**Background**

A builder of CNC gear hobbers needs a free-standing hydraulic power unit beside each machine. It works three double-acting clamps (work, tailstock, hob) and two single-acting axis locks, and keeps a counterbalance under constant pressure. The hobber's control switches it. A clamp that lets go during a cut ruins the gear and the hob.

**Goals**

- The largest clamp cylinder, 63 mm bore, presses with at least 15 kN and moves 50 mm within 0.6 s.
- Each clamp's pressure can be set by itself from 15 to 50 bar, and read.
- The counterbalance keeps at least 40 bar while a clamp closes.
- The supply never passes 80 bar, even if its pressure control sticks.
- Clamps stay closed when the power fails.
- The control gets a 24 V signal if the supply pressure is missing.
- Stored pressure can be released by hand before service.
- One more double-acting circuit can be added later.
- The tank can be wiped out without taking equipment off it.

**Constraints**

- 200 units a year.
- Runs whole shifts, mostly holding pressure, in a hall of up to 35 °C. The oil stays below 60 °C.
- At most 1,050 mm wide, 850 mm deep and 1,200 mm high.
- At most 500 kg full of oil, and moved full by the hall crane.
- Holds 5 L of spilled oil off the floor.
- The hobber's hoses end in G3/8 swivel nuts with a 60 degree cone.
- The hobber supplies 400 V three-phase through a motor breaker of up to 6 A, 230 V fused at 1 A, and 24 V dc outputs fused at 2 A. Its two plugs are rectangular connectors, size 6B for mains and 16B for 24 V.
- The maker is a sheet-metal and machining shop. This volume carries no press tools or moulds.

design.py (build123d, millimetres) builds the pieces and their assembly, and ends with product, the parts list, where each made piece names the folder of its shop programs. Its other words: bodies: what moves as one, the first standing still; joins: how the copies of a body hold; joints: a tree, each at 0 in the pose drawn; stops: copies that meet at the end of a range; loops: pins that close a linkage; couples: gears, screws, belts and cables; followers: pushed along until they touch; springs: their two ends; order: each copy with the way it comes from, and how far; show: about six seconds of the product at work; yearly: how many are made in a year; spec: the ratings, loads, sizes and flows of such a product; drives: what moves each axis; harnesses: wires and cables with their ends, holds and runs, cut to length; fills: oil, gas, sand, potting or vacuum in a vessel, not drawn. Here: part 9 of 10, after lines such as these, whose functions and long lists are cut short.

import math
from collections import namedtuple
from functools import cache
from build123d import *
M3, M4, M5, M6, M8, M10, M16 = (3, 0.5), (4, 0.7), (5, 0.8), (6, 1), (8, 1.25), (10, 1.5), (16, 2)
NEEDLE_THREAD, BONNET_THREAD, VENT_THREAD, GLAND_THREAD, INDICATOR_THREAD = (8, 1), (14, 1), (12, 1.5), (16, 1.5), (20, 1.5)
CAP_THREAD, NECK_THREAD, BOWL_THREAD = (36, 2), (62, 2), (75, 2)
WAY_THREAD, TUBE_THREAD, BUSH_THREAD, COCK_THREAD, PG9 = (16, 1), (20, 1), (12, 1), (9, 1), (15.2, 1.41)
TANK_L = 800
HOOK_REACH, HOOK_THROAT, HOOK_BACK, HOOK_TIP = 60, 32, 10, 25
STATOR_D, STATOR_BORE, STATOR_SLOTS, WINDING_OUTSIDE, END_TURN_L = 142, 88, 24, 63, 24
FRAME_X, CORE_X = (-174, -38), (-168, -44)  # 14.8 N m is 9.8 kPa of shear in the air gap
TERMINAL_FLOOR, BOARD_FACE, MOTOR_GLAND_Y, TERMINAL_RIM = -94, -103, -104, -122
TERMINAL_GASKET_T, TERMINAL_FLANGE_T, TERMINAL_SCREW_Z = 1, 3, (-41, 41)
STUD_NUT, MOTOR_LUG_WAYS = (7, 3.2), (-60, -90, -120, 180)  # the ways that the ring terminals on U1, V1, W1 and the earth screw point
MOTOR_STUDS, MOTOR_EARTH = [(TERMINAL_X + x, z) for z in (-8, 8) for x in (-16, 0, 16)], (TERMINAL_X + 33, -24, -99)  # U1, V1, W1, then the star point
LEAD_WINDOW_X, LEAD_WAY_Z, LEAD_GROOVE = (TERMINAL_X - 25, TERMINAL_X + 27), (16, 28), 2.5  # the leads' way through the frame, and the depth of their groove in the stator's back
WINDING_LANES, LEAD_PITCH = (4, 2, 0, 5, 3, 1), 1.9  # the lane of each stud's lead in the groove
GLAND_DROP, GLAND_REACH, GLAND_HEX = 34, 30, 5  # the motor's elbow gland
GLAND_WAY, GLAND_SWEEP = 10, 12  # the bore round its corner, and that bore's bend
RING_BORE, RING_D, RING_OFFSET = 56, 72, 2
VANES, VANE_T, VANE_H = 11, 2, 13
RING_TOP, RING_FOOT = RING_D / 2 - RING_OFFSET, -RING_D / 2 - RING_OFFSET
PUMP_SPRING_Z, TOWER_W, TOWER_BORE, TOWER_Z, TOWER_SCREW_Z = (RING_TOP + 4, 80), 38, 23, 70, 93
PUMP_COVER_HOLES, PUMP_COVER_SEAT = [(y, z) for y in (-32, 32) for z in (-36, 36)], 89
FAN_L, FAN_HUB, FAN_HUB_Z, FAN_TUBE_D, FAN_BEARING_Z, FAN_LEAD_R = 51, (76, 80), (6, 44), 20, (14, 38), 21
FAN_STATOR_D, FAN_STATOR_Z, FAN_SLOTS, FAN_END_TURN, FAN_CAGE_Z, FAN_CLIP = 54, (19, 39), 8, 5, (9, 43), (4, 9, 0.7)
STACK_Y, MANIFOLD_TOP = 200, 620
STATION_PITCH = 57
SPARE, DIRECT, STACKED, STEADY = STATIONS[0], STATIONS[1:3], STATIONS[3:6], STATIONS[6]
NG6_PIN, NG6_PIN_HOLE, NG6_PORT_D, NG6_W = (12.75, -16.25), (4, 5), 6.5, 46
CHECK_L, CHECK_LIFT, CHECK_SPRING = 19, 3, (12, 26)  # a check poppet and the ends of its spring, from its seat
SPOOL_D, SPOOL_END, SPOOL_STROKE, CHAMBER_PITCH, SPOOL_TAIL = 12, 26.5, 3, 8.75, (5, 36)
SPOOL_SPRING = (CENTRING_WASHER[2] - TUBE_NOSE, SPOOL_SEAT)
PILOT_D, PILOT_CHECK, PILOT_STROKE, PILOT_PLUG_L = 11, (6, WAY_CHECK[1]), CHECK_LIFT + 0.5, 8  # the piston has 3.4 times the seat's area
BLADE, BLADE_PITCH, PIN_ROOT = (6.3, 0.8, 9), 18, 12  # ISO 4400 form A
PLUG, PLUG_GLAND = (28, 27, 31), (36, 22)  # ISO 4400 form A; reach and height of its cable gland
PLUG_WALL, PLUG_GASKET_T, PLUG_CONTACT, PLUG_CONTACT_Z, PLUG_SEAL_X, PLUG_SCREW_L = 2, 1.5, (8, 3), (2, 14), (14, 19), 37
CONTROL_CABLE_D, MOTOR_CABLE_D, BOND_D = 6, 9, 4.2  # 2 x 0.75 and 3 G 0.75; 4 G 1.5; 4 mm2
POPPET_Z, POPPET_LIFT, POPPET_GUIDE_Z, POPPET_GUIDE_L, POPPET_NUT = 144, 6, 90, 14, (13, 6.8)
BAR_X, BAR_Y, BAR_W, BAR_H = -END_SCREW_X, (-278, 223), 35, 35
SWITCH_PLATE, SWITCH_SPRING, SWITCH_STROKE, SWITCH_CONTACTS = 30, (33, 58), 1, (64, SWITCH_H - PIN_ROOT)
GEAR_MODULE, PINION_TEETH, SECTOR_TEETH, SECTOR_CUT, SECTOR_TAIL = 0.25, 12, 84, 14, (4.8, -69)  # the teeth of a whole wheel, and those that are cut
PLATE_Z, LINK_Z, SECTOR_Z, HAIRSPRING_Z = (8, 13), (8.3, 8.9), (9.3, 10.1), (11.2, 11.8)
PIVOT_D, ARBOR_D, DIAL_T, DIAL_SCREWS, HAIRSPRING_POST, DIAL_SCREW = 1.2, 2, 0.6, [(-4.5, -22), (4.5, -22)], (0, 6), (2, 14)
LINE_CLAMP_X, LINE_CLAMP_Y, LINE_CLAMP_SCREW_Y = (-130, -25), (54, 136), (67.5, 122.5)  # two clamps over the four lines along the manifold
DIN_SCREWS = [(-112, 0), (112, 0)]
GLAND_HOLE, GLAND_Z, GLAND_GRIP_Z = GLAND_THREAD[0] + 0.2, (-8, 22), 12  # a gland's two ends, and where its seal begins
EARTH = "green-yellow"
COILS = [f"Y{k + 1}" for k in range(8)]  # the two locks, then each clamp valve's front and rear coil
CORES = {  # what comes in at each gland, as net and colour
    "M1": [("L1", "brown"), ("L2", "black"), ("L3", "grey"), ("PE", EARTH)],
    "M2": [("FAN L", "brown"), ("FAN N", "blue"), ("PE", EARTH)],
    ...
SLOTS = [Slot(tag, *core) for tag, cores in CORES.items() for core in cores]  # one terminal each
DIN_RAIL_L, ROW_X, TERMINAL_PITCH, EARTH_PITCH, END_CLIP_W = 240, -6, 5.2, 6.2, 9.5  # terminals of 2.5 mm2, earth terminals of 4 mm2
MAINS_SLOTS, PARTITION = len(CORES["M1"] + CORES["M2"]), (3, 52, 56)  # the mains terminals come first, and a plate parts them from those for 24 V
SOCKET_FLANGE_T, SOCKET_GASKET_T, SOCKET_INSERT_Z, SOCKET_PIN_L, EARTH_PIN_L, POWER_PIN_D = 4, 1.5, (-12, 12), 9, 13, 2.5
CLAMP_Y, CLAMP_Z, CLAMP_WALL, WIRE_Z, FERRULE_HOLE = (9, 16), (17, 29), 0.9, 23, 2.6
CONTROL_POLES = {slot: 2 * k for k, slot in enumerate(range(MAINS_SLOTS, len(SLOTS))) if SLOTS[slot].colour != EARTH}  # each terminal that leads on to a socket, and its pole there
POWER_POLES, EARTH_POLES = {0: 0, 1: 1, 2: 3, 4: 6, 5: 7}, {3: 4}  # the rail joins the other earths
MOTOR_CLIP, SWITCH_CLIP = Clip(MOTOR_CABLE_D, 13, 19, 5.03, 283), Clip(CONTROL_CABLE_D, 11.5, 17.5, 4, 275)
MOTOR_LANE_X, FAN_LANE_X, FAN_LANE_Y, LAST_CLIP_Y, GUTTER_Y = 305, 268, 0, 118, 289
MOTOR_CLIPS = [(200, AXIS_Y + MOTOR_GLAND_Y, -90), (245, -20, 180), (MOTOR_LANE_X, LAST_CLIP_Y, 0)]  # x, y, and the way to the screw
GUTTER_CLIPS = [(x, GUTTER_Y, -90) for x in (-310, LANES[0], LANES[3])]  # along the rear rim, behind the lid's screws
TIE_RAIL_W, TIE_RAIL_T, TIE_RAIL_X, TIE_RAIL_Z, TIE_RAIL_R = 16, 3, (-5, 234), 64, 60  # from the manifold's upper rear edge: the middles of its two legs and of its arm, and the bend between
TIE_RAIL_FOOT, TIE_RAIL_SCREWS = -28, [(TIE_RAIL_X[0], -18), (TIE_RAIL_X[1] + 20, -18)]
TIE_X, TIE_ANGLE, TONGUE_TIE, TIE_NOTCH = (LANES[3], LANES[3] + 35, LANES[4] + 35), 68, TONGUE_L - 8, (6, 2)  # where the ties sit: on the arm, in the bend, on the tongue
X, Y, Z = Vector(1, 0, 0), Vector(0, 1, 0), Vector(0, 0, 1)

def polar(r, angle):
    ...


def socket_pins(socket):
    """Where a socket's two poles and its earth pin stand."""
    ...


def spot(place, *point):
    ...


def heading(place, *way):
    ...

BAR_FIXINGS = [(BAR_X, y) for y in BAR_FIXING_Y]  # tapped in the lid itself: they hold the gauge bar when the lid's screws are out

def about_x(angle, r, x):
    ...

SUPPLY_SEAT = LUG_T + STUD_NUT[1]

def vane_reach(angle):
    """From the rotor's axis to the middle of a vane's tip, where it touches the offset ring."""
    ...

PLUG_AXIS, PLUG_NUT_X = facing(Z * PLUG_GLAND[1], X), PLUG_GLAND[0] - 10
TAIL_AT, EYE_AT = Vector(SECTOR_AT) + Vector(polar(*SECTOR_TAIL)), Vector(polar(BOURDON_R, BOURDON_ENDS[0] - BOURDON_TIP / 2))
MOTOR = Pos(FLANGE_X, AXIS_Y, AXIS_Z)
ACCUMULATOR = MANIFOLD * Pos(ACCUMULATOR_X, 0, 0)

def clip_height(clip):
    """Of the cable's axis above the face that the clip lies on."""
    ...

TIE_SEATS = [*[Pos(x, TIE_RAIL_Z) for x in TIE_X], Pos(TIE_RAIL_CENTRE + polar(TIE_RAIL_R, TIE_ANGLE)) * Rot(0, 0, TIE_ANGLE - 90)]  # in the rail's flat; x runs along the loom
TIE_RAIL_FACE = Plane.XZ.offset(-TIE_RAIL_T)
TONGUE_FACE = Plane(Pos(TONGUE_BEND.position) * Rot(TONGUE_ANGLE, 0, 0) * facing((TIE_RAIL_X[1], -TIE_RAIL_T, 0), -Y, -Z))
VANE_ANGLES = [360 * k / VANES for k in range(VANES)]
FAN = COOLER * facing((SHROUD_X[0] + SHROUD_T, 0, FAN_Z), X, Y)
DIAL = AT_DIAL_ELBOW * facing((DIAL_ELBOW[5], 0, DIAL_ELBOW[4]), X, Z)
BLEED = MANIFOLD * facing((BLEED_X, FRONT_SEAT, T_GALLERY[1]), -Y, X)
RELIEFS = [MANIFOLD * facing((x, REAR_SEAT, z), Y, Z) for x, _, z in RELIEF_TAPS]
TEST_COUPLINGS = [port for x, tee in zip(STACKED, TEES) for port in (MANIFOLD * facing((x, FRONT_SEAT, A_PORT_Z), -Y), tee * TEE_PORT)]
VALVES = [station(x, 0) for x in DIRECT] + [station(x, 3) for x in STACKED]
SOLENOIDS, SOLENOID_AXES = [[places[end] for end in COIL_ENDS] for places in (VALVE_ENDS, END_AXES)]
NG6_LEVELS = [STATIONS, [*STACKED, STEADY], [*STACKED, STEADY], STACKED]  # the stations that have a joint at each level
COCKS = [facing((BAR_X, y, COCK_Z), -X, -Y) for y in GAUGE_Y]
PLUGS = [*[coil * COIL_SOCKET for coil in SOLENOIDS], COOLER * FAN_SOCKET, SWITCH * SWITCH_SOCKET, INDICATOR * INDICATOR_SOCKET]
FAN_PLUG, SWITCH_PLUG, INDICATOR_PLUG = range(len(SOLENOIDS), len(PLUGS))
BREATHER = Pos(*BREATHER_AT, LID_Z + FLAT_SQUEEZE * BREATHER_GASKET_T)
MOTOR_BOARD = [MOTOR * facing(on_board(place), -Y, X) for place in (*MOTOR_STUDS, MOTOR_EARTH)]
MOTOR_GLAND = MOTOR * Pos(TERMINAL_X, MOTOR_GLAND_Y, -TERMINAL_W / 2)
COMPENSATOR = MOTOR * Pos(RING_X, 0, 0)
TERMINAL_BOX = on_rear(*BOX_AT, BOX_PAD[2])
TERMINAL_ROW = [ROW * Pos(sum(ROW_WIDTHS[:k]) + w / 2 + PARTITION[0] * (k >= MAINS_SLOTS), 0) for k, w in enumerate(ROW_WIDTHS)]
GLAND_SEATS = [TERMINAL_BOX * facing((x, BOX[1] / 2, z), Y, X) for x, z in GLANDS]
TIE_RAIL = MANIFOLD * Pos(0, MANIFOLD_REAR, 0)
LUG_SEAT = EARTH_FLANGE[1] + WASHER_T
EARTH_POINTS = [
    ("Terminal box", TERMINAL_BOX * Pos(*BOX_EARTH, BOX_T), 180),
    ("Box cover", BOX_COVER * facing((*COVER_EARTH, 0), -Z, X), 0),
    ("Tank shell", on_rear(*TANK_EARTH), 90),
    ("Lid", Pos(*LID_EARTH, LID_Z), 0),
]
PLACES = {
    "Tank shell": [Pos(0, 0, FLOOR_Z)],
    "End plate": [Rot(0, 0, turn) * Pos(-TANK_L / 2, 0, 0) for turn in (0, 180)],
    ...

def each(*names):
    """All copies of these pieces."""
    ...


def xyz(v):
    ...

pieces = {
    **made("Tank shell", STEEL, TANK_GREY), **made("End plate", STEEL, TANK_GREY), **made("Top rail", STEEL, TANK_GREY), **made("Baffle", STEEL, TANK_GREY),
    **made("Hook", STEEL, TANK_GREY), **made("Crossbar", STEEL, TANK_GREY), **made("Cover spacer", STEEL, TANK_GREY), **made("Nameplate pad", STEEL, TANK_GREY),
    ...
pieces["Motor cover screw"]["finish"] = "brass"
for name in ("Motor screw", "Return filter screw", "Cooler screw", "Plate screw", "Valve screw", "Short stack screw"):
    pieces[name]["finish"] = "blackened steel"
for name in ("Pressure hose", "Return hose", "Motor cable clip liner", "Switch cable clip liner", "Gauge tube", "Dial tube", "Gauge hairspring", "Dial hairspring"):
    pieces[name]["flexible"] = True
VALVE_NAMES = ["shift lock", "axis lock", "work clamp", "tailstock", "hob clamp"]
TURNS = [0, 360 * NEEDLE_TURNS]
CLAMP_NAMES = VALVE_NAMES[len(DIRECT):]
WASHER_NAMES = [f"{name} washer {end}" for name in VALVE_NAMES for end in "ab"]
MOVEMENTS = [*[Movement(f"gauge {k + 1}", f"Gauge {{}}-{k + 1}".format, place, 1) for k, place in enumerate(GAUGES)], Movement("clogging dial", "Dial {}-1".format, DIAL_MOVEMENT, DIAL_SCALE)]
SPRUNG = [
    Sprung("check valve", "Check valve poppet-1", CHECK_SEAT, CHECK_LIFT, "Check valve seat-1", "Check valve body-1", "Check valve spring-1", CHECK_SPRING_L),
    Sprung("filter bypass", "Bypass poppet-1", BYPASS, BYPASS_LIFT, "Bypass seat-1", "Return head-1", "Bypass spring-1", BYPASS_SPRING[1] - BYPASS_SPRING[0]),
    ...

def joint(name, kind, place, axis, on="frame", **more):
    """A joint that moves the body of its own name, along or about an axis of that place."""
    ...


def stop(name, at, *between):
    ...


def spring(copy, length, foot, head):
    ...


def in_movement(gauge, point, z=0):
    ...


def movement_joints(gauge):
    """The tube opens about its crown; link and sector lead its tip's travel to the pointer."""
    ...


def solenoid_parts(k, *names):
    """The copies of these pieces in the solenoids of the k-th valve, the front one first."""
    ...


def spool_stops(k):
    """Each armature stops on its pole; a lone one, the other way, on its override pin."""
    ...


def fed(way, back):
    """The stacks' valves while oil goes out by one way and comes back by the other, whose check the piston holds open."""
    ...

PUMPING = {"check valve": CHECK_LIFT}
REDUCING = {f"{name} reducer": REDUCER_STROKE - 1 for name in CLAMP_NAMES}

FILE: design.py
def put(copies, *moves):
    """A step of the order; the moves lead from the copies' place outward."""
    copies = [copies] if isinstance(copies, str) else copies
    if len(moves) == 1:
        return {"put": copies, "from": xyz(moves[0].normalized()), "travel": round(moves[0].length, 1)}
    return {"put": copies, **({"path": [xyz(move) for move in moves]} if moves else {})}


def screwed(name, travel, which=slice(None)):
    """Steps that put each copy on along its own axis, those of one direction together."""
    ways = {}
    for copy, place in zip(each(name)[which], PLACES[name][which]):
        ways.setdefault(tuple(c + 0.0 for c in xyz(heading(place, 0, 0, 1))), []).append(copy)
    return [put(copies, Vector(way) * travel) for way, copies in ways.items()]


def group(name, steps, *moves):
    return [{"group": name, "steps": steps}, put("@" + name, *moves)]


def parts(first, k=None):
    """The copies of the bought unit that this piece belongs to; of the k-th, where there are several."""
    names = [name for name, entry in pieces.items() if entry.get("bought") == pieces[first]["bought"]]
    if k is None:
        return each(*names)
    share = lambda name: len(PLACES[name]) // len(PLACES[first])
    return [copy for name in names for copy in each(name)[k * share(name):(k + 1) * share(name)]]


def lowered(first, travel):
    """Steps that put each bought unit of a kind on from above."""
    return [put(parts(first, k), Z * travel) for k in range(len(PLACES[first]))]


def valve_parts(valve):
    """The copies of the directional valve at this place."""
    places = {copy: place for name in PLACES for copy, place in zip(each(name), PLACES[name])}
    return [copy for copy in parts("Valve body") if abs(places[copy].position.X - valve.position.X) < NG6_W / 2]

def plugged(k, travel):
    """The step that puts the k-th valve plug on its socket."""
    inside = [f"Plug {part}-{k + 1}" for part in ("gasket", "insert", "screw", "seal", "nut")]
    return put([each("Coil plug", "Fan plug", "Switch plug")[k], *inside, *each("Plug contact")[3 * k:3 * k + 3]], heading(PLUGS[k], 0, 0, travel))


def earthed(k, *moves):
    """Steps that put the washer on an earth stud and then, over the ring terminal, the lock washer and the nut."""
    return [put(f"Earth {part}-{k + 1}", *moves) for part in ("washer", "lock washer", "nut")]


def terminal_row():
    """The copies of each terminal, along the rail."""
    copies = {earthed: zip(each(name), each(f"{name} clamp")) for earthed, name in ((True, "Earth terminal"), (False, "Terminal"))}
    return [list(next(copies[slot.colour == EARTH])) for slot in SLOTS]


def o_rings(level):
    first = 4 * sum(len(xs) for xs in NG6_LEVELS[:level])
    return put(each("Valve O-ring")[first:first + 4 * len(NG6_LEVELS[level])], Z * 250)


tank_steps = [
    put("Tank shell-1"), put("Baffle-1", Z * 420), put("Crossbar-1", Y * 30, Z * 260), put("Cover spacer-1", Y * -30),
    put("End plate-1", X * -100), put("End plate-2", X * 100), put(each("Top rail"), Z * 20), put("Drip tray-1", Z * 20),
    put(each("Hook")[:2], X * -20), put(each("Hook")[2:], X * 20), put(each("Drain boss", "Nameplate pad"), Y * -30), put([*each("Box pad", "Tray socket"), "Earth stud-3"], Y * 30),
    put("Nameplate-1", Y * -30), put("Drain seal-1", Y * -20), put("Drain plug-1", Y * -30), put("Tray plug-1", Y * 30),
    put(parts("Level guard"), Y * -40), put("Level nut-1", Y * 60, X * -30, Z * 200), put("Level nut-2", Y * 60, X * -30, Z * 200),
    put("Cleanout seal-1", Y * -40), put("Cleanout cover-1", Y * -40), put("Cover washer-1", Y * -20), put("Cover bolt-1", Y * -90),
]

box_steps = [
    put("Terminal box-1"), put("Earth stud-1", Y * 100), put(each("Clinch nut"), Y * -20), put(each("Cover standoff")[:2], Y * -10, X * -30, Y * 30), put(each("Cover standoff")[2:], Y * -10, X * 30, Y * 30),
    put(parts("Cable gland"), Z * 30), *[put(copy, Z * -25, Y * 100) for copy in each("Gland nut")[::2] + each("Gland nut")[1::2]],
    put(parts("Machine socket"), Z * -30), put(parts("Power socket"), Z * -30), put(each("Socket screw"), Z * -40), *[put(copy, Z * 20, Y * 100) for copy in each("Socket nut")],
    *group("terminal row", [put("DIN rail-1"), *[put(copies, X * -DIN_RAIL_L) for copies in ["End clip-1", *terminal_row()[:MAINS_SLOTS], "Partition-1", *terminal_row()[MAINS_SLOTS:], "End clip-2"]]], Y * 100),
    put(each("Panel screw")[:len(DIN_SCREWS)], Y * 100), *earthed(0, Y * 100),
]

MOTOR_LID = each("Motor terminal gasket", "Motor terminal cover")  # they stay off until the motor is connected
pump_set_steps = [
    put([copy for copy in parts("Motor frame") if copy not in MOTOR_LID]), *screwed("Motor cover screw", 30, slice(len(TERMINAL_SCREW_Z), None)),
    put(parts("Motor gland"), Z * -30), put(parts("Pump body"), X * 60), *screwed("Housing screw", 30, slice(len(PUMP_COVER_HOLES))), *screwed("Spring cap screw", 50),
    put("Pump screw-1", X * 130), put("Pump screw-2", X * 20.5, Y * 40), put("Suction O-ring-1", Y * -60), put("Suction elbow-1", Y * -60),
    put(["Pressure O-ring-1", "Drain O-ring-1"], Y * 60), put("Pump elbow-1", Y * 60), put("Drain stud-1", Y * 80),
]

cooler_steps = [put(parts("Cooler core")), *screwed("Guard screw", 20), *screwed("Shroud screw", 20), put(each("Cooler elbow"), Z * 30)]

return_filter_steps = [
    put(parts("Return head")), put("Return O-ring-2", Y * 40), put("Filter elbow-1", Y * 40), put("Line O-ring-11", X * 30), put("Dial elbow-1", X * 30),
    put("Dial ring-1", heading(DIAL, 0, 0, 40)), put(parts("Dial case"), heading(DIAL, 0, 0, 40)),
]


NIPPLES = len(PLACES["Gauge nipple"])
gauge_steps = [
    put("Gauge bar-1"), put(each("Small plug")[-1], Y * 30), put(each("Line O-ring")[:5], X * 30), put(each("Line stud")[:5], X * 30), put(each("Gauge ring")[:NIPPLES], Z * 30), put(each("Gauge nipple"), Z * 30),
    put(each("Gauge ring")[NIPPLES:2 * NIPPLES], Z * 30), *lowered("Cock body", 100), put(each("Gauge ring")[2 * NIPPLES:], Z * 30), *lowered("Gauge stem", 120),
    put(each("Gauge marker"), Z * 20), put(parts("Pressure switch"), Z * 180),
]

manifold_steps = [
    put("Manifold-1"), *screwed("Small plug", 30, slice(-1)), *screwed("Port plug", 30), *screwed("Gallery plug", 30),
    put(each("Work port seal"), Y * 40), put(each("Work port"), Y * 40), put(each("Test tee"), Y * 40), put(each("Port cap"), Y * 80),
    *screwed("Drain O-ring", 60, slice(1, None)), *[put(parts("Test coupling body", k), heading(place, 0, 0, 60)) for k, place in enumerate(TEST_COUPLINGS)],
    put(parts("Check valve body"), Y * -50), *[put(parts("Relief valve body", k), Y * 60) for k in range(len(RELIEFS))], put(parts("Bleed valve body"), Y * -50),
    put(["Line O-ring-6", "Return O-ring-1", "Pressure O-ring-2"], Y * -110), put(["Line stud-6", "Return elbow-1", "Inlet elbow-1"], Y * -110),
    o_rings(0), put("Blanking plate-1", Z * 250), *lowered("Throttle valve", 250), o_rings(1), put("Tapping plate-1", Z * 250), *lowered("Pilot check", 250),
    o_rings(2), put("Crossover plate-1", Z * 250), *lowered("Reducing valve", 250), *screwed("Knob locknut", 30), *screwed("Valve knob", 20), put(each("Knob pin"), Z * 25),
    o_rings(3), *[put(valve_parts(valve), Z * 250) for valve in VALVES],
    put(each("Plate screw", "Valve screw", "Stack screw", "Short stack screw"), Z * 300),
    put(each("Line O-ring")[6:10], Y * -120), put(each("Line stud")[6:], Y * -120),
    put(each("Valve O-ring")[-2:], Z * 250), put(parts("Filter housing"), Z * 250), put(each("Housing screw")[len(PUMP_COVER_HOLES):], Z * 330),
    put("Cable rail-1", Y * 100), put(each("Clip screw")[-len(TIE_RAIL_SCREWS):], Y * 100),
]


def clipped(name, numbers, first_screw, *moves):
    """Steps that put these clips on, and screw them down once the cable lies in them."""
    return [*[put(parts(f"{name} clip band", k), *moves) for k in numbers], put([each("Clip screw")[first_screw + k] for k in numbers], *moves)]


def lid_fasteners(name):
    """The rear ones come in over the rim, under the work ports and the filter's switch."""
    rear = [copy for copy, place in zip(each(name), PLACES[name]) if place.position.Y > STACK_Y]
    return [put([copy for copy in each(name) if copy not in rear], Z * 300), put(rear, Z * 40, Y * 110)]


lid_steps = [
    put("Lid-1"), put(each("Lid stiffener", "Eye pad"), Z * -20), put([*each("Manifold pad"), "Earth stud-4"], Z * 40), put(each("Suction grommet", "Cooler grommet"), Z * 40),
    *group("manifold", manifold_steps, Z * 60), put(each("Manifold screw"), Z * 450),
    # Each line goes into its fitting on the manifold; the gauge bar then slides along the lid onto all five ends, and is screwed down before the nuts are tightened
    *[put(f"{name} line-1", Y * -reach, Z * 450) for name, reach in (("Switch", 85), ("System", 30), ("Work clamp", 60), ("Tailstock", 60), ("Hob clamp", 60))],
    *group("gauge bar", gauge_steps, X * -60), put(each("Bar fixing screw")[:len(BAR_FIXINGS)], Z * 250),
    # The clamps' lower halves slide in under the lines, from where these rise
    *[put(copy, X * (STEADY + 26 - x), Z * 300) for copy, x in zip(each("Line clamp"), LINE_CLAMP_X)],
    put(each("Line clamp")[len(LINE_CLAMP_X):], Z * 300), put(each("Bar fixing screw")[len(BAR_FIXINGS):], Z * 300),
    *group("pump set", pump_set_steps, Z * 450),
    *[put(copy, Z * 2, Y * (60 if k % 2 else -60), Z * 2) for k, copy in enumerate(each("Motor washer", "Motor spring washer"))],
    *[put(copy, Z * 25.5, Y * (80 if k % 2 else -80), Z * 2) for k, copy in enumerate(each("Motor screw"))],
    put("Drain tube-1", Y * 20, Z * 250), put("Cooler tube-1", Z * 340),  # the cooler then slides along the lid onto both ends
    *group("cooler", cooler_steps, X * -16, Z * 280), put(each("Cooler screw"), Z * 280),
    put("Return head seal-1", Z * 280), *group("return filter", return_filter_steps, Z * 280), put(each("Return filter screw"), Z * 280), put(parts("Return can"), Z * 280),
    put("Breather gasket-1", Z * 300), put("Breather neck-1", Z * 300), put(each("Breather screw"), Z * 300), put(each("Breather cap", "Breather filter"), Z * 300),
    put("Return pipe-1", Z * -300), put("Suction pipe-1", Z * -450), put("Strainer stud-1", Z * -180), put(parts("Strainer"), Z * -140),
]

# The plugs are wired to their cables on the bench. With the lid screwed down, each cable is laid from its load to the box, where its bare end goes in through a gland.
OVER_RIM = (Z * 30, Y * 110)
GUTTER_NUMBERS, FAN_NUMBERS = range(len(GUTTER_CLIPS)), range(len(GUTTER_CLIPS), len(PLACES["Switch cable clip band"]))
wiring_steps = [
    put(each("Edge trim"), Z * 15, Y * 110),
    *clipped("Motor cable", range(len(MOTOR_CLIPS)), 0, Z * 300), *[put(copy, Y * -60) for copy in MOTOR_LID], *screwed("Motor cover screw", 30, slice(len(TERMINAL_SCREW_Z))),
    plugged(FAN_PLUG, 60), *clipped("Switch cable", FAN_NUMBERS, len(MOTOR_CLIPS), Z * 80),
    plugged(SWITCH_PLUG, 80), *clipped("Switch cable", GUTTER_NUMBERS, len(MOTOR_CLIPS), *OVER_RIM), *earthed(3, *OVER_RIM),
    *[plugged(k, 200) for k in range(len(SOLENOIDS))], plugged(INDICATOR_PLUG, 80),
]


# ---------------------------------------------------------------- wiring
# All supplies come from the hobber's cabinet, whose isolator, overload and emergency stop cut them. X1 is the row of terminals. Through the power socket X2:
#   400 V three-phase, 5 A, from a contactor behind a motor breaker set to 5 A: pump motor M1, in star, by 4 G 1.5 from X1:1 to 3, earth on 4.
#   230 V, 0.2 A, from the motor's contactor through a 1 A fuse: cooler fan M2, by 3 G 0.75 from X1:5 and 6, earth on 7.
#   Earth: from the leading pin to X1:4 and the rail; from X1:28 to the lid and the box's cover, from X1:29 to the tank and the box. Each clamp and stud takes one wire.
# Through the machine socket X3, beyond the partition, 24 V dc PELV, each by 2 x 0.75:
#   10 mA, to an input: filter switch B1, from X1:8 and 9.
#   1.25 A a coil, from eight outputs that are fused at 2 A and quench their coils: solenoids Y1 to Y8, from X1:10 to 25.
#   10 mA, to an input: pressure switch B2, from X1:26 and 27.
# In a run, a number is the free length to the next hold or end, and a point is where the fitter leads the cable. The sheaths are of PUR, which bears the oil in the tray.
Load = namedtuple("Load", "kind d mm2 amps plug")
LOADS = {
    "M1": Load("4x1.5 PUR cable 600 V", MOTOR_CABLE_D, 1.5, 5, None),
    "M2": Load("3x0.75 PUR cable", CONTROL_CABLE_D, 0.75, 0.2, FAN_PLUG),
    **{tag: Load("2x0.75 PUR cable", CONTROL_CABLE_D, 0.75, 1.25, k) for k, tag in enumerate(COILS)},
    **{tag: Load("2x0.75 PUR cable", CONTROL_CABLE_D, 0.75, 0.01, k) for tag, k in (("B1", INDICATOR_PLUG), ("B2", SWITCH_PLUG))},
}
SHEATH_IN_BOX, SHEATH_IN_PLUG = GLAND_Z[0] - 4, PLUG[0] / 2 - PLUG_WALL  # where the sheaths end
GLAND_GRIP, PLUG_GRIP, ELBOW_GRIP = (GLAND_GRIP_Z + GLAND_Z[1]) / 2, sum(PLUG_SEAL_X) / 2, GLAND_REACH - 6  # where they are gripped
FERRULE_COLLAR, RING_L, SLEEVE_L = 5, 11, 20
EARTH_SLACK, PLUG_TAILS, MOTOR_TAILS = 8, (21, 21, 28), (31, 25, 31, 48)  # an earth core is the longest, and lets go last
LOOM_D = (13.6, 16, 19.2, 22, 23)  # over the spiral wrap, at each tie
LOOM_TAILS = (118, 104, 118, 110, 128, 124, 144, 146, 168)  # from the last tie to each gland


def end(on, by, place, at, out, **more):
    """A wire's end, at a point of that place."""
    return {"on": on, "by": by, "at": xyz(spot(place, *at)), "out": xyz(heading(place, *out)), **more}


def ring_end(on, size, stud, seat, way):
    """A ring terminal on a stud that stands along z."""
    return end(on, f"ring M{size[0]}", stud, Z * seat, (*polar(1, way), 0), row=xyz(heading(stud, *Z)))


def passing(place, at, along, **held):
    """A hold, a breakout or the end of a sheath."""
    return {**held, "at": xyz(spot(place, *at)), "along": xyz(heading(place, *along))}


def s_bend(*ends):
    """The free length of a wire between two ends in the box, one above the other."""
    way = Vector(ends[0]["at"]) - Vector(ends[1]["at"])
    drop = abs(way.Z) - FERRULE_COLLAR * sum(one.get("by") == "ferrule" for one in ends)
    return math.ceil(math.hypot(drop, 1.15 * way.X, 1.15 * way.Y))


def dressed(first, points, last):
    """A run that is bent by hand along points, from where its free length starts to where it ends."""
    return {"via": [first, math.ceil(sum((b - a).length for a, b in zip(points, points[1:]))), *map(xyz, points[1:-1]), last], "dressed": True}


def clip_holds(name, clip, numbers):
    return {f"clip {n + 1}": passing(PLACES[f"{name} clip liner"][k], Z * clip_height(clip), Y, by=f"{name} clip liner-{k + 1}") for n, k in enumerate(numbers)}


def harness(name, after, *shares):
    """One harness from its shares, each with some of the ends, holds, runs, wires and cables."""
    named = {key: {tag: entry for share in shares for tag, entry in share.get(key, {}).items()} for key in ("ends", "holds")}
    return {"name": name, "after": after, **named, **{key: [entry for share in shares for entry in share.get(key, [])] for key in ("runs", "wires", "cables")}}


def slots_of(tag):
    return [k for k, slot in enumerate(SLOTS) if slot.tag == tag]


def terminal_end(k, side):
    """In a terminal's upper clamp (1), toward the glands, or its lower one (-1)."""
    return {f"X1:{k + 1}": end(terminal_row()[k][1], "ferrule", TERMINAL_ROW[k], (0, side * CLAMP_Y[1], WIRE_Z), Y * side)}


def gland_hold(tag):
    k = list(CORES).index(tag)
    return {f"{tag} gland": passing(GLAND_SEATS[k], Z * GLAND_GRIP, -Z, by=each("Power gland", "Cable gland", "Bond gland")[k])}


def tails(tag, sheath, parting, ends, lengths, *earth_loop):
    """A cable's cores, from the end of its sheath to one end each."""
    load = LOADS[tag]
    return {"ends": ends, "runs": [[parting, length, *earth_loop * name.endswith("PE"), name] for name, length in zip(ends, lengths)],
            "wires": [[net, f"{sheath}.{n + 1}", f"{name}.1", f"{load.mm2} mm2 {colour}", load.amps * (colour != EARTH)] for n, ((net, colour), name) in enumerate(zip(CORES[tag], ends))]}


def box_end(tag):
    """A load's cable, its gland, and its cores to the terminals. A shrink sleeve covers the cut end of a mains cable's sheath."""
    load, sheath, seat = LOADS[tag], f"{tag} in box", GLAND_SEATS[list(CORES).index(tag)]
    clamps = {name: clamp for k in slots_of(tag) for name, clamp in terminal_end(k, 1).items()}
    cores = [[net, str(n + 1), str(n + 1), colour, load.amps * (colour != EARTH)] for n, (net, colour) in enumerate(CORES[tag])]
    parting, start = sheath, passing(seat, Z * SHEATH_IN_BOX, -Z, by="strip")
    cable = {"ends": {sheath: start}, "holds": gland_hold(tag), "runs": [[f"{tag} gland", GLAND_GRIP - SHEATH_IN_BOX, sheath]],
             "cables": [{"kind": load.kind, "d": load.d, "from": f"{tag} sheath", "to": sheath, "cores": cores}]}
    if slots_of(tag)[0] < MAINS_SLOTS:
        toward = Vector(clamps[f"X1:{slots_of(tag)[1] + 1}"]["at"]) - Vector(start["at"])
        parting, start = "sleeve", {"at": xyz(Vector(start["at"]) + (toward.normalized() - Z).normalized() * (SLEEVE_L - 0.5)), "along": xyz(toward.normalized())}
        cable["holds"][parting] = start
        cable["runs"].append({"via": [sheath, SLEEVE_L, parting], "cover": "shrink"})
    return [cable, tails(tag, sheath, parting, clamps, [s_bend(start, clamp) + (EARTH_SLACK if colour == EARTH else 2) for clamp, (_, colour) in zip(clamps.values(), CORES[tag])])]


def plug_end(tag):
    """The seal of a valve plug grips the sheath; the cores go on past the screw to contacts 1, 2 and earth."""
    k = LOADS[tag].plug
    axis, sheath = PLUGS[k] * PLUG_AXIS, f"{tag} sheath"
    contacts = {f"{tag}:{pole}": end(f"Plug contact-{3 * k + n + 1}", "ferrule", pin, Z * (PLUG_CONTACT_Z[1] - 3.5), Z)
                for n, (pole, pin, _) in enumerate(zip(("1", "2", "PE"), socket_pins(PLUGS[k]), CORES[tag]))}
    return [{"ends": {sheath: passing(axis, Z * SHEATH_IN_PLUG, -Z, by="strip")},
             "holds": {f"{tag} plug": passing(axis, Z * PLUG_GRIP, Z, by=f"Plug seal-{k + 1}")}, "runs": [[sheath, PLUG_GRIP - SHEATH_IN_PLUG, f"{tag} plug"]]},
            tails(tag, sheath, sheath, contacts, PLUG_TAILS)]


def motor_cable():
    """Along the lid, under the pump's flange and the manifold, and over the rim. A sleeve takes the cores through the elbow gland."""
    copies, seats = [*each("Motor terminal stud")[:3], "Motor earth screw-1"], [*[SUPPLY_SEAT] * 3, 0]
    rings = {f"M1:{pole}": ring_end(copy, M4, stud, seat, way)
             for pole, copy, stud, seat, way in zip(("U1", "V1", "W1", "PE"), copies, [*MOTOR_BOARD[:3], MOTOR_BOARD[-1]], seats, MOTOR_LUG_WAYS)}
    way = {
        "ends": {"M1 sheath": passing(MOTOR_GLAND, (GLAND_SWEEP, 0, -GLAND_DROP), -X, by="strip")},
        "holds": {"cores": passing(MOTOR_GLAND, Z * 2, Z), "elbow": passing(MOTOR_GLAND, (ELBOW_GRIP, 0, -GLAND_DROP), X, by="Motor gland-1"),
                  **clip_holds("Motor cable", MOTOR_CLIP, range(len(MOTOR_CLIPS)))},
        "runs": [{"via": ["cores", 43.5, "M1 sheath"], "cover": "sleeve"},
                 ["M1 sheath", ELBOW_GRIP - GLAND_SWEEP, "elbow", 38.3, "clip 1", 233, [234, -210, 489], [245, -180, 489], "clip 2", 156, "clip 3",
                  290, [MOTOR_LANE_X, 245, 491], [310, 298, 511], [316, 343, 499], "M1 gland"]],
    }
    return harness("Motor cable", f"Motor cable clip band-{len(MOTOR_CLIPS)}", tails("M1", "M1 sheath", "cores", rings, MOTOR_TAILS, xyz(spot(MOTOR_GLAND, 4, -13, 20))), way, *box_end("M1"))


def fan_cable():
    """Back over the cooler and down behind the motor; then along the lid, under the manifold and over the rim, beside the motor's."""
    way = {
        "holds": clip_holds("Switch cable", SWITCH_CLIP, [FAN_NUMBERS[-1], *FAN_NUMBERS[:-1]]),
        "runs": [["M2 plug", 190, [-93, -126, 698], [-71, -100, 689], [-77, -48, 684], "clip 1", 266, [-28, -8, 683], [0, FAN_LANE_Y - 8, 650], [0, FAN_LANE_Y, 520], "clip 2", 126, "clip 3",
                  168, [230, 38, 487], "clip 4", 266, [288, 262, 487], [295, 300, 512], [297, 327, 494], "M2 gland"]],
    }
    return harness("Fan cable", f"Switch cable clip band-{FAN_NUMBERS[-1] + 1}", *plug_end("M2"), way, *box_end("M2"))


def switch_cable():
    """Down to the lid, along the rear rim, and over it."""
    way = {
        "holds": clip_holds("Switch cable", SWITCH_CLIP, GUTTER_NUMBERS),
        "runs": [["B2 plug", 240, [BAR_X, 266, 622], [-366, 285, 525], [-340, GUTTER_Y, 490], "clip 1", 185.6, [-217, GUTTER_Y + 1, 487], "clip 2", 171.1, [-66, GUTTER_Y + 2, 487], "clip 3", 150, [76, GUTTER_Y, 498], [100, 299, 515], [116, 326, 495], "B2 gland"]],
    }
    return harness("Pressure switch cable", f"Switch cable clip band-{GUTTER_NUMBERS[-1] + 1}", *plug_end("B2"), way, *box_end("B2"))


def valve_loom():
    """Two cables make a pair, which comes down between the stations to a tie. The loom grows along the rail, passes beside the hobber's hoses, and parts again over the glands."""
    seats = [*[TIE_RAIL * TIE_RAIL_FACE.location * seat for seat in TIE_SEATS], TIE_RAIL * TONGUE_FACE.location * Pos(TONGUE_TIE, 0)]
    holds = {f"tie {n + 1}": passing(seat, Z * (-d / 2 - 0.5), X, tie="Cable rail-1") for n, (seat, d) in enumerate(zip(seats, LOOM_D))}
    holds["pair 1"] = {"at": [-15, 322, 706], "along": xyz(X)}
    runs = [["Y1 plug", 116, [-70, 323, 709], "pair 1"], ["Y2 plug", 57, "pair 1"], {"via": ["pair 1", 88, "tie 1"], "cover": "spiral"}]
    for n, x in enumerate(STACKED, 2):  # a front coil's cable turns back, and is tied to the rear plug's neck, which keeps it off the hot coils
        lane, pair, neck, rear = x + STATION_PITCH / 2, f"pair {n}", f"neck {n}", 2 * n
        holds[neck] = passing(PLUGS[rear - 1], (PLUG_NUT_X + 4, -14.5, PLUG_GLAND[1] - 2), (1, 0.08, 0), tie=f"Plug nut-{rear}")
        holds[pair] = {"at": [lane + 8, 328, 772], "along": xyz(-Z)}
        runs += [[f"Y{rear - 1} plug", 268, [x + 14, 76, 842], [lane, 105, 858], [lane, 170, 848], [x + 21, 245, 831], neck, 90, [x + 20, 322, 812], pair], [f"Y{rear} plug", 107, [x + 14, 328, 808], pair],
                 {"via": [pair, 126, [lane + 5, 308, 712], f"tie {n}"], "cover": "spiral"}]
    runs += [{"via": ["tie 1", 35.2, "tie 2", 57.2, "tie 3", 58.4, "tie 4", 146, [TIE_RAIL_X[1], 283, 620], "tie 5"], "cover": "spiral"},
             ["B1 plug", 200, [345, 282, 584], [275, 288, 594], "tie 5"], *[["tie 5", length, f"{tag} gland"] for tag, length in zip(("B1", *COILS), LOOM_TAILS)]]
    return harness("Valve loom", "Switch plug-2", {"holds": holds, "runs": runs}, *[share for tag in ("B1", *COILS) for share in (*plug_end(tag), *box_end(tag))])


def socket_link(k, socket, pole, contact, wire):
    """From a terminal's lower clamp to its pin."""
    name, number = contact.rsplit("-", 1)
    slot, clamp, pin = SLOTS[k], f"X1:{k + 1}", f"{socket}:{pole}"
    ends = {**terminal_end(k, -1), pin: end(contact, "ferrule", PLACES[name][int(number) - 1], Z * SOCKET_INSERT_Z[0], -Z)}
    return harness(f"Link {clamp}", "Panel screw-1", {"ends": ends, "runs": [[clamp, s_bend(*ends.values()) + 1, pin]], "wires": [[slot.net, f"{clamp}.1", f"{pin}.1", wire, LOADS[slot.tag].amps * (slot.colour != EARTH)]]})


def bond(stud, after, k, mm2, *way):
    """An earth wire from a terminal to a stud: from the lower clamp inside the box, from the upper one out through its gland."""
    (name, place, angle), clamp, outside = EARTH_POINTS[stud], f"X1:{k + 1}", f"{SLOTS[k].tag} gland" in way
    ends = {**terminal_end(k, 1 if outside else -1), "stud": ring_end(f"Earth stud-{stud + 1}", M6, place, LUG_SEAT, angle)}
    return harness(f"{name} earth", after, {"ends": ends, "holds": gland_hold(SLOTS[k].tag) if outside else {}, "runs": [[clamp, *way, "stud"]],
                                            "wires": [["PE", f"{clamp}.1", "stud.1", f"{mm2} mm2 flex {EARTH}"]]})


def winding_lead(k):
    """The motor maker's: from under a stud's lower nut, through the frame's window and the stator's groove, to the end turns. Those of the lower row pass between the upper studs."""
    (x, z), pole, r = MOTOR_STUDS[k], ("U1", "V1", "W1", "W2", "U2", "V2")[k], (STATOR_D - LEAD_GROOVE) / 2
    lower, lane = z < 0, sum(LEAD_WAY_Z) / 2 + (WINDING_LANES[k] - 2.5) * LEAD_PITCH
    x, way, angle = x + 8 * lower, 55 if lower else 90, 180 - math.degrees(math.asin(lane / r))
    groove, root = about_x(angle, r, x), about_x(angle, WINDING_OUTSIDE, CORE_X[0] - 9)
    points = [*[(x, BOARD_FACE - 2, over) for over in (8, 18) if lower], (x, BOARD_FACE, 23), (x, BOARD_FACE + 4, 24.5), (x, TERMINAL_FLOOR + 2, 24), groove - Y * 6, groove - (X + Y) * 1.8, groove - X * 6,
              about_x(angle, r, CORE_X[0]), about_x(angle, r - 2, CORE_X[0] - 4), root]
    ends = {pole: ring_end(f"Motor terminal stud-{k + 1}", M4, MOTOR_BOARD[k], 0, way), "winding": end("Motor winding-1", "lead", MOTOR, root, about_x(angle, 1, 1).normalized())}
    run = dressed(pole, [spot(MOTOR_BOARD[k], *polar(RING_L, way), 0), *[spot(MOTOR, *point) for point in points]], "winding")
    return harness(f"Motor lead {pole}", "Motor frame-1", {"ends": ends, "runs": [run], "wires": [[CORES["M1"][k][0] if lower else "STAR", f"{pole}.1", "winding.1", "0.75 mm2 PTFE red", LOADS["M1"].amps]]})


def fan_lead(k):
    """The fan maker's: from the winding, or for the earth from the frame, up behind the frame and over it to the socket."""
    (net, colour), pin, end_turn = CORES["M2"][k], PLACES["Fan pin"][k], FAN_STATOR_Z[1] + FAN_END_TURN
    on, x, z, drop = (("Fan winding-1", -1.4, end_turn, 15), ("Fan winding-1", 1.4, end_turn, 9), ("Fan frame-1", 8, FAN_L, 12))[k]
    root, back = spot(pin, 0, 0, -PIN_ROOT), spot(FAN, x + 2, FAN_LEAD_R + 6, FAN_L + 8)
    over = Vector(back.X, root.Y, root.Z - drop)
    points = [spot(FAN, x, FAN_LEAD_R, z), spot(FAN, x, FAN_LEAD_R, FAN_L + 3), back, over - Y * 3 - Z * 6, over - X * 6, root - Z * drop + X * 6, root - Z * (drop - 6), root]
    ends = {"motor": end(on, "lead", FAN, (x, FAN_LEAD_R, z), Z), "pin": end(f"Fan pin-{k + 1}", "solder", pin, Z * -PIN_ROOT, -Z)}
    return harness(f"Fan lead {k + 1}", "Fan frame-1", {"ends": ends, "runs": [dressed("motor", points, "pin")],
                                                        "wires": [[net, "motor.1", "pin.1", f"0.5 mm2 PTFE {colour}", LOADS["M2"].amps * (colour != EARTH)]]})


(LID_SLOT,), (TANK_SLOT,) = slots_of("lid"), slots_of("tank")
harnesses = [
    motor_cable(), fan_cable(), switch_cable(), valve_loom(),
    *[socket_link(k, "X2", pole + 1, copy, "1.5 mm2 " + ("light blue" if SLOTS[k].net == "FAN N" else "black")) for (k, pole), copy in zip(POWER_POLES.items(), each("Power contact"))],
    *[socket_link(k, "X2", "PE", "Earth contact-1", f"1.5 mm2 {EARTH}") for k in EARTH_POLES],
    *[socket_link(k, "X3", pole + 1, copy, "0.75 mm2 dark blue") for (k, pole), copy in zip(CONTROL_POLES.items(), each("Socket contact"))],
    bond(0, "Earth washer-1", TANK_SLOT, 2.5, 50),
    bond(1, "Earth washer-1", LID_SLOT, 2.5, 230, *[xyz(spot(TERMINAL_BOX, *p)) for p in ((82, -58, 40), (135, -50, 50), (150, 5, 62))]),
    bond(2, "Earth washer-3", TANK_SLOT, 4, 116, "tank gland", 142, [46, 338, 485], [6, 305, 462]),
    bond(3, "Earth washer-4", LID_SLOT, 4, 108, "lid gland", 160, [78, 324, 498], [48, 299, 514], [20, 278, 495]),
    *map(winding_lead, range(len(MOTOR_STUDS))), *map(fan_lead, range(len(CORES["M2"]))),
]

product = {
    "name": "Hydraulic power unit for a gear hobber",
    "yearly": 200,
    "pieces": pieces,
    "bodies": {
        "frame": ["Tank shell-1"],
        "pump": each("Motor rotor", "Motor cage", "Motor shaft", "Motor fan", "Motor fan circlip", "Motor shaft seal", "Motor drive bearing race", "Motor rear bearing race", "Pump rotor", "Pump key"),
        "cam ring": each("Pump ring", "Control piston"),
        "spring seat": each("Pump spring seat"),
        **{f"vane {k + 1}": [copy] for k, copy in enumerate(each("Pump vane"))},
        "fan": each("Fan rotor", "Fan cage", "Fan shaft", "Fan circlip", "Fan bearing race"),
        **{name: [f"Valve spool-{k + 1}", *solenoid_parts(k, "push pin", "armature")] for k, name in enumerate(VALVE_NAMES)},
        **{name: [copy] for name, copy in zip(WASHER_NAMES, each("Centring washer"))},
        **{f"cock {k + 1}": [f"Cock {part}-{k + 1}" for part in ("spindle", "handwheel", "wheel nut")] for k in range(len(COCKS))},
        **{gauge.name: [gauge.copy("pinion"), gauge.copy("pointer")] for gauge in MOVEMENTS},
        **{f"{gauge.name} {part}": [gauge.copy(part)] for gauge in MOVEMENTS for part in ("sector", "link", "tip")},
        "bleed valve": each("Bleed valve needle", "Bleed valve needle seal", "Bleed valve knob", "Bleed valve screw"),
        **{valve.name: [valve.copy] for valve in SPRUNG},
        **{f"{name} piston": [copy] for name, copy in zip(CLAMP_NAMES, each("Pilot piston"))},
        "poppet": each("Accumulator poppet", "Accumulator poppet nut"),
        "filler cap": each("Breather cap", "Breather filter"),
    },
    "joins": [
        # MIG fillet welds, whose beads are not drawn
        *[[copy, "Tank shell-1", "weld"] for copy in each("End plate", "Top rail", "Baffle", "Crossbar", "Drain boss", "Nameplate pad", "Box pad")],
        *[[copy, f"End plate-{k // 2 + 1}", "weld"] for k, copy in enumerate(each("Hook"))],
        ["Cover spacer-1", "Crossbar-1", "weld"],
        *[["Drip tray-1", copy, "weld"] for copy in each("Top rail", "End plate")],
        *[[copy, "Lid-1", "weld"] for copy in each("Lid stiffener", "Manifold pad", "Eye pad")],
        ["Tray socket-1", "Drip tray-1", "weld"],
        *[[copy, f"{name}-1", "weld"] for copy, (name, *_) in zip(each("Earth stud"), EARTH_POINTS)],  # stud welds
        ["Nameplate-1", "Nameplate pad-1", "glue"], ["Box gasket-1", "Box cover-1", "glue"],
        *[[copy, "Lid-1", "press"] for copy in each("Suction grommet", "Cooler grommet")],
        *[[copy, "Terminal box-1", "press"] for copy in each("Clinch nut", "Cover standoff")],
        *[[copy, "DIN rail-1", "clamp"] for copy in each("End clip")],
        *[[copy, "Drip tray-1", "clamp"] for copy in each("Edge trim")],
        *[[marker, bezel, "clamp"] for marker, bezel in zip(each("Gauge marker"), each("Gauge bezel"))],
        *[[pin, other, "press"] for pin, *others in zip(each("Knob pin"), each("Valve knob"), each("Throttle needle", "Reducing screw")) for other in others],
        # Inside the bought units
        *[[retainer, body, "press"] for retainer, body in zip(each("Test coupling retainer"), each("Test coupling body"))],
        *[[end, f"{hose}-1", "crimp"] for hose in ("Pressure hose", "Return hose") for end in each(f"{hose} end")],
        ["Dial window-1", "Dial case-1", "press"],
        *[[spacer, end, "weld"] for name in ("Valve pole", "Valve core tube") for spacer, end in zip(each("Valve tube ring"), each(name))],
        *[[gauge.copy("tube"), gauge.copy("tip"), "solder"] for gauge in MOVEMENTS],
        ["Filter element-1", "Filter housing-1", "press"],
        *[[copy, "Filter indicator-1", "press"] for copy in each("Indicator seat", "Indicator flag", "Indicator button", "Indicator socket")],
        ["Switch socket-1", "Switch housing-1", "crimp"],
        *[[pin, f"{name} socket-1", "press"] for name in ("Fan", "Switch", "Indicator") for pin in each(f"{name} pin")],
        *[[part, pin, "solder"] for part, name in (("Switch contacts-1", "Switch pin"), ("Indicator reed-1", "Indicator pin")) for pin in each(name)[:2]],
        *[[copy, "Pump body-1", "press"] for copy in each("Pump plug")],
        *[[pin, other, "press"] for pin, *others in (("Pump plate pin-1", "Pump body-1", "Pump port plate-1"), ("Pump plate pin-2", "Pump cover-1", "Pump wear plate-1")) for other in others],
        *[["Accumulator rubber ring-1", half, "glue"] for half in each("Accumulator split ring")],  # vulcanised on
        ["Bypass seat-1", "Return head-1", "press"], ["Check valve seat-1", "Check valve body-1", "press"],
        *[[copy, f"Pilot check-{k // 2 + 1}", "press"] for k, copy in enumerate(each("Pilot seat"))],
        *[[bezel, case, "crimp"] for bezel, case in zip(each("Gauge bezel"), each("Gauge case"))],
        *[[pointer, pinion, "press"] for pointer, pinion in zip(each("Gauge pointer", "Dial pointer"), each("Gauge pinion", "Dial pinion"))],
        *[[tube, stem, "solder"] for tube, stem in zip(each("Gauge tube", "Dial tube"), each("Gauge stem", "Dial stem"))],
        # Bite rings: a nut swages the ring onto its tube, and can be undone. Nut, ring and body are one piece here
        *[[f"{tube}-1", end, "crimp"] for tube, *ends in (
            ("Hob clamp line", "Line stud-7", "Line stud-1"), ("Tailstock line", "Line stud-8", "Line stud-2"), ("Work clamp line", "Line stud-9", "Line stud-3"),
            ("System line", "Line stud-6", "Line stud-4"), ("Switch line", "Line stud-10", "Line stud-5"), ("Drain tube", "Cooler elbow-2", "Drain stud-1"),
            ("Cooler tube", "Cooler elbow-1"), ("Suction pipe", "Suction elbow-1", "Strainer stud-1")) for end in ends],
    ],

    "joints": [
        joint("pump", "hinge", MOTOR, X),
        joint("cam ring", "slide", PLACES["Pump ring"][0], Z, range=[0, RING_OFFSET], holds_by="load"),
        joint("spring seat", "slide", COMPENSATOR * Pos(0, 0, RING_TOP), Z, range=[0, RING_OFFSET]),
        *[joint(f"vane {k + 1}", "slide", place, Y, "pump", range=[round((RING_BORE - VANE_T) / 2 + e - vane_reach(a), 3) for e in (-RING_OFFSET, RING_OFFSET)])
          for k, (place, a) in enumerate(zip(PLACES["Pump vane"], VANE_ANGLES))],
        joint("fan", "hinge", FAN, Z),
        *[joint(name, "slide", place, X, range=[-SPOOL_STROKE, SPOOL_STROKE]) for name, place in zip(VALVE_NAMES, PLACES["Valve spool"])],
        *[joint(name, "slide", place, Z, range=[0, SPOOL_STROKE]) for name, place in zip(WASHER_NAMES, PLACES["Centring washer"])],
        *[joint(f"cock {k + 1}", "screw", place, Z, pitch=COCK_THREAD[1], range=TURNS) for k, place in enumerate(COCKS)],
        *[hinge for gauge in MOVEMENTS for hinge in movement_joints(gauge)],
        joint("bleed valve", "screw", BLEED, Z, pitch=NEEDLE_THREAD[1], range=TURNS),
        *[joint(valve.name, "slide", valve.place, Z, range=[0, valve.stroke], holds_by="load") for valve in SPRUNG],
        *[joint(f"{name} piston", "slide", place, Z, range=[-PILOT_STROKE, PILOT_STROKE], holds_by="load", after={f"{name} pilot {way}": CHECK_LIFT for way in "AB"})
          for name, place in zip(CLAMP_NAMES, PLACES["Pilot piston"])],
        joint("poppet", "slide", ACCUMULATOR, Z, range=[-POPPET_LIFT, 0], holds_by="load"),
        joint("filler cap", "screw", BREATHER, Z, pitch=CAP_THREAD[1], range=[0, 1800], comes_out=True),
    ],
    "stops": [
        stop("cam ring", 0, "Control piston-1", "Flow screw-1"), stop("cam ring", RING_OFFSET, "Pump ring-1", "Pump body-1"),
        *[end for k in range(len(VALVES)) for end in spool_stops(k)],
        *[stop(name, 0, f"Centring washer-{k + 1}", f"Valve body-{k // 2 + 1}") for k, name in enumerate(WASHER_NAMES)],
        *[stop(f"cock {k + 1}", at, f"Cock spindle-{k + 1}", f"Cock {part}-{k + 1}") for k in range(len(COCKS)) for at, part in zip(TURNS, ("body", "bonnet"))],
        *[stop("bleed valve", at, "Bleed valve needle-1", f"Bleed valve {part}-1") for at, part in zip(TURNS, ("body", "bush"))],
        *[stop(valve.name, at, valve.copy, other) for valve in SPRUNG for at, other in ((0, valve.seat), (valve.stroke, valve.limit))],
        *[stop(f"{name} piston", s * PILOT_STROKE, f"Pilot piston-{k + 1}", f"Pilot poppet-{2 * k + end}") for k, name in enumerate(CLAMP_NAMES) for s, end in ((-1, 1), (1, 2))],
        stop("poppet", -POPPET_LIFT, "Accumulator poppet-1", "Accumulator oil port-1"), stop("poppet", 0, "Accumulator poppet nut-1", "Accumulator oil port-1"),
    ],
    "loops": [{"between": [f"{gauge.name} link", f"{gauge.name} tip"], "at": xyz(in_movement(gauge, EYE_AT, LINK_Z[0]).position), "axis": xyz(heading(gauge.place, 0, 0, 1))} for gauge in MOVEMENTS],
    "couples": [{"follows": f"{gauge.name} sector", "drive": gauge.name, "ratio": PINION_TEETH / SECTOR_TEETH, "between": [gauge.copy("sector"), gauge.copy("pinion")]} for gauge in MOVEMENTS],
    "followers": [
        {"joint": "spring seat", "between": ["Pump spring seat-1", "Pump ring-1"], "toward": -1},
        *[{"joint": f"vane {k + 1}", "between": [copy, "Pump ring-1"], "toward": 1} for k, copy in enumerate(each("Pump vane"))],
        *[{"joint": name, "between": [f"Centring washer-{k + 1}", f"Valve spool-{k // 2 + 1}"], "toward": -1} for k, name in enumerate(WASHER_NAMES)],
    ],
    "springs": [
        spring("Pump spring-1", PUMP_SPRING_Z[1] - PUMP_SPRING_Z[0], "spring seat", "frame"),
        spring("Accumulator spring-1", POPPET_Z - POPPET_GUIDE_Z, "frame", "poppet"),
        *[spring(valve.spring, valve.length, valve.name, "frame") for valve in SPRUNG],
        *[spring(copy, SPOOL_SPRING[1] - SPOOL_SPRING[0], name, "frame") for name, copy in zip(WASHER_NAMES, each("Valve spring"))],
        *[{"copy": gauge.copy("hairspring"), **{end: [body, xyz(in_movement(gauge, (0, y), HAIRSPRING_Z[0]).position)] for end, body, y in (("from", gauge.name, ARBOR_D / 2), ("to", "frame", HAIRSPRING_POST[1] - ARBOR_D / 2))}}
          for gauge in MOVEMENTS],
    ],
    "drives": [
        {"joint": "pump", "by": ["Motor frame-1", "Motor rotor-1"], "rated": 14.8, "peak": 34, "speed": 1420 * 6, "brake": False},
        {"joint": "fan", "by": ["Fan frame-1", "Fan rotor-1"], "rated": 0.035, "peak": 0.05, "speed": 2700 * 6, "brake": False},
        *[{"joint": name, "by": solenoid_parts(k, "coil", "armature")[:2], "rated": 60, "peak": 90, "speed": 75, "brake": False} for k, name in enumerate(VALVE_NAMES)],
    ],
    "harnesses": harnesses,
    "fills": [{"in": "Tank shell-1", "of": "mineral oil", "litres": 135}, {"in": "Accumulator bladder-1", "of": "gas", "litres": 2.4}],  # VG 32; nitrogen, precharged to 40 bar
    "order": [
        *tank_steps,
        *group("terminal box", box_steps, Y * 30), put(each("Box screw"), Y * 110), *earthed(2, Y * 110),
        put("Lid gasket-1", Z * 40), put(each("Lid spacer"), Z * 40), *group("lid", lid_steps, Z * 400), *lid_fasteners("Lid washer"), *lid_fasteners("Lid screw"),
        put(each("Bar screw"), Z * 450), *wiring_steps,
        put("Adapter seal-1", Z * 350), put("Accumulator adapter-1", Z * 350), put("Port seal-1", Z * 350), put(parts("Accumulator shell"), Z * 350),
        put(parts("Return hose"), Z * 600), put(parts("Pressure hose"), Z * 500),
        *group("box cover", [put("Box cover-1"), put("Earth stud-2", Y * -30), put("Box gasket-1", Y * -30), *earthed(1, Y * -20)], Y * 40), put(each("Panel screw")[len(DIN_SCREWS):], Y * 20),
    ],
    "show": [
        {"move": {f"cock {k + 1}": TURNS[1] for k in range(len(COCKS))}, "seconds": 1},
        {"move": {"pump": 720, "fan": 1080, **PUMPING, **REDUCING, "pressure switch": SWITCH_STROKE, "gauge 4": 162, "gauge 5": 162, "clogging dial": 30}, "seconds": 1.5, "steady": True},
        {"move": {"pump": 1440, "fan": 2160, **{name: -SPOOL_STROKE for name in VALVE_NAMES}, **fed("A", "B"), "gauge 1": 135, "gauge 2": 68, "gauge 3": 108}, "seconds": 1.5, "steady": True},
        {"move": {"pump": 1980, "fan": 2970, "cam ring": RING_OFFSET, "check valve": 0, "clogging dial": 0}, "seconds": 1.1, "steady": True},
        {"move": {"pump": 2520, "fan": 3780, "cam ring": 0, **PUMPING, **{name: SPOOL_STROKE * (name in CLAMP_NAMES) for name in VALVE_NAMES}, **fed("B", "A"), "gauge 4": 135, "gauge 5": 135, "clogging dial": 30},
         "seconds": 1.1, "steady": True},
    ],
    "spec": {
        "grams": 385000,  # an estimate, with 135 L of oil
        "size": [TANK_L + 2 * HOOK_REACH, None, 1085],
        "volts": 400,
        "watts": 2200,
        "loads": [
            *[{"in": copy, "bar": 75} for copy in each("Manifold", "Gauge bar", "Accumulator adapter")],  # 5 over the most that the relief valves allow
            {"on": "Hook-1", "newtons": 1900, "way": [0, 0, 1], "at": xyz(spot(PLACES["Hook"][0], HOOK_BACK + HOOK_THROAT / 2, HOOK_THROAT / 2, 0))},  # slung full, by two hooks
        ],
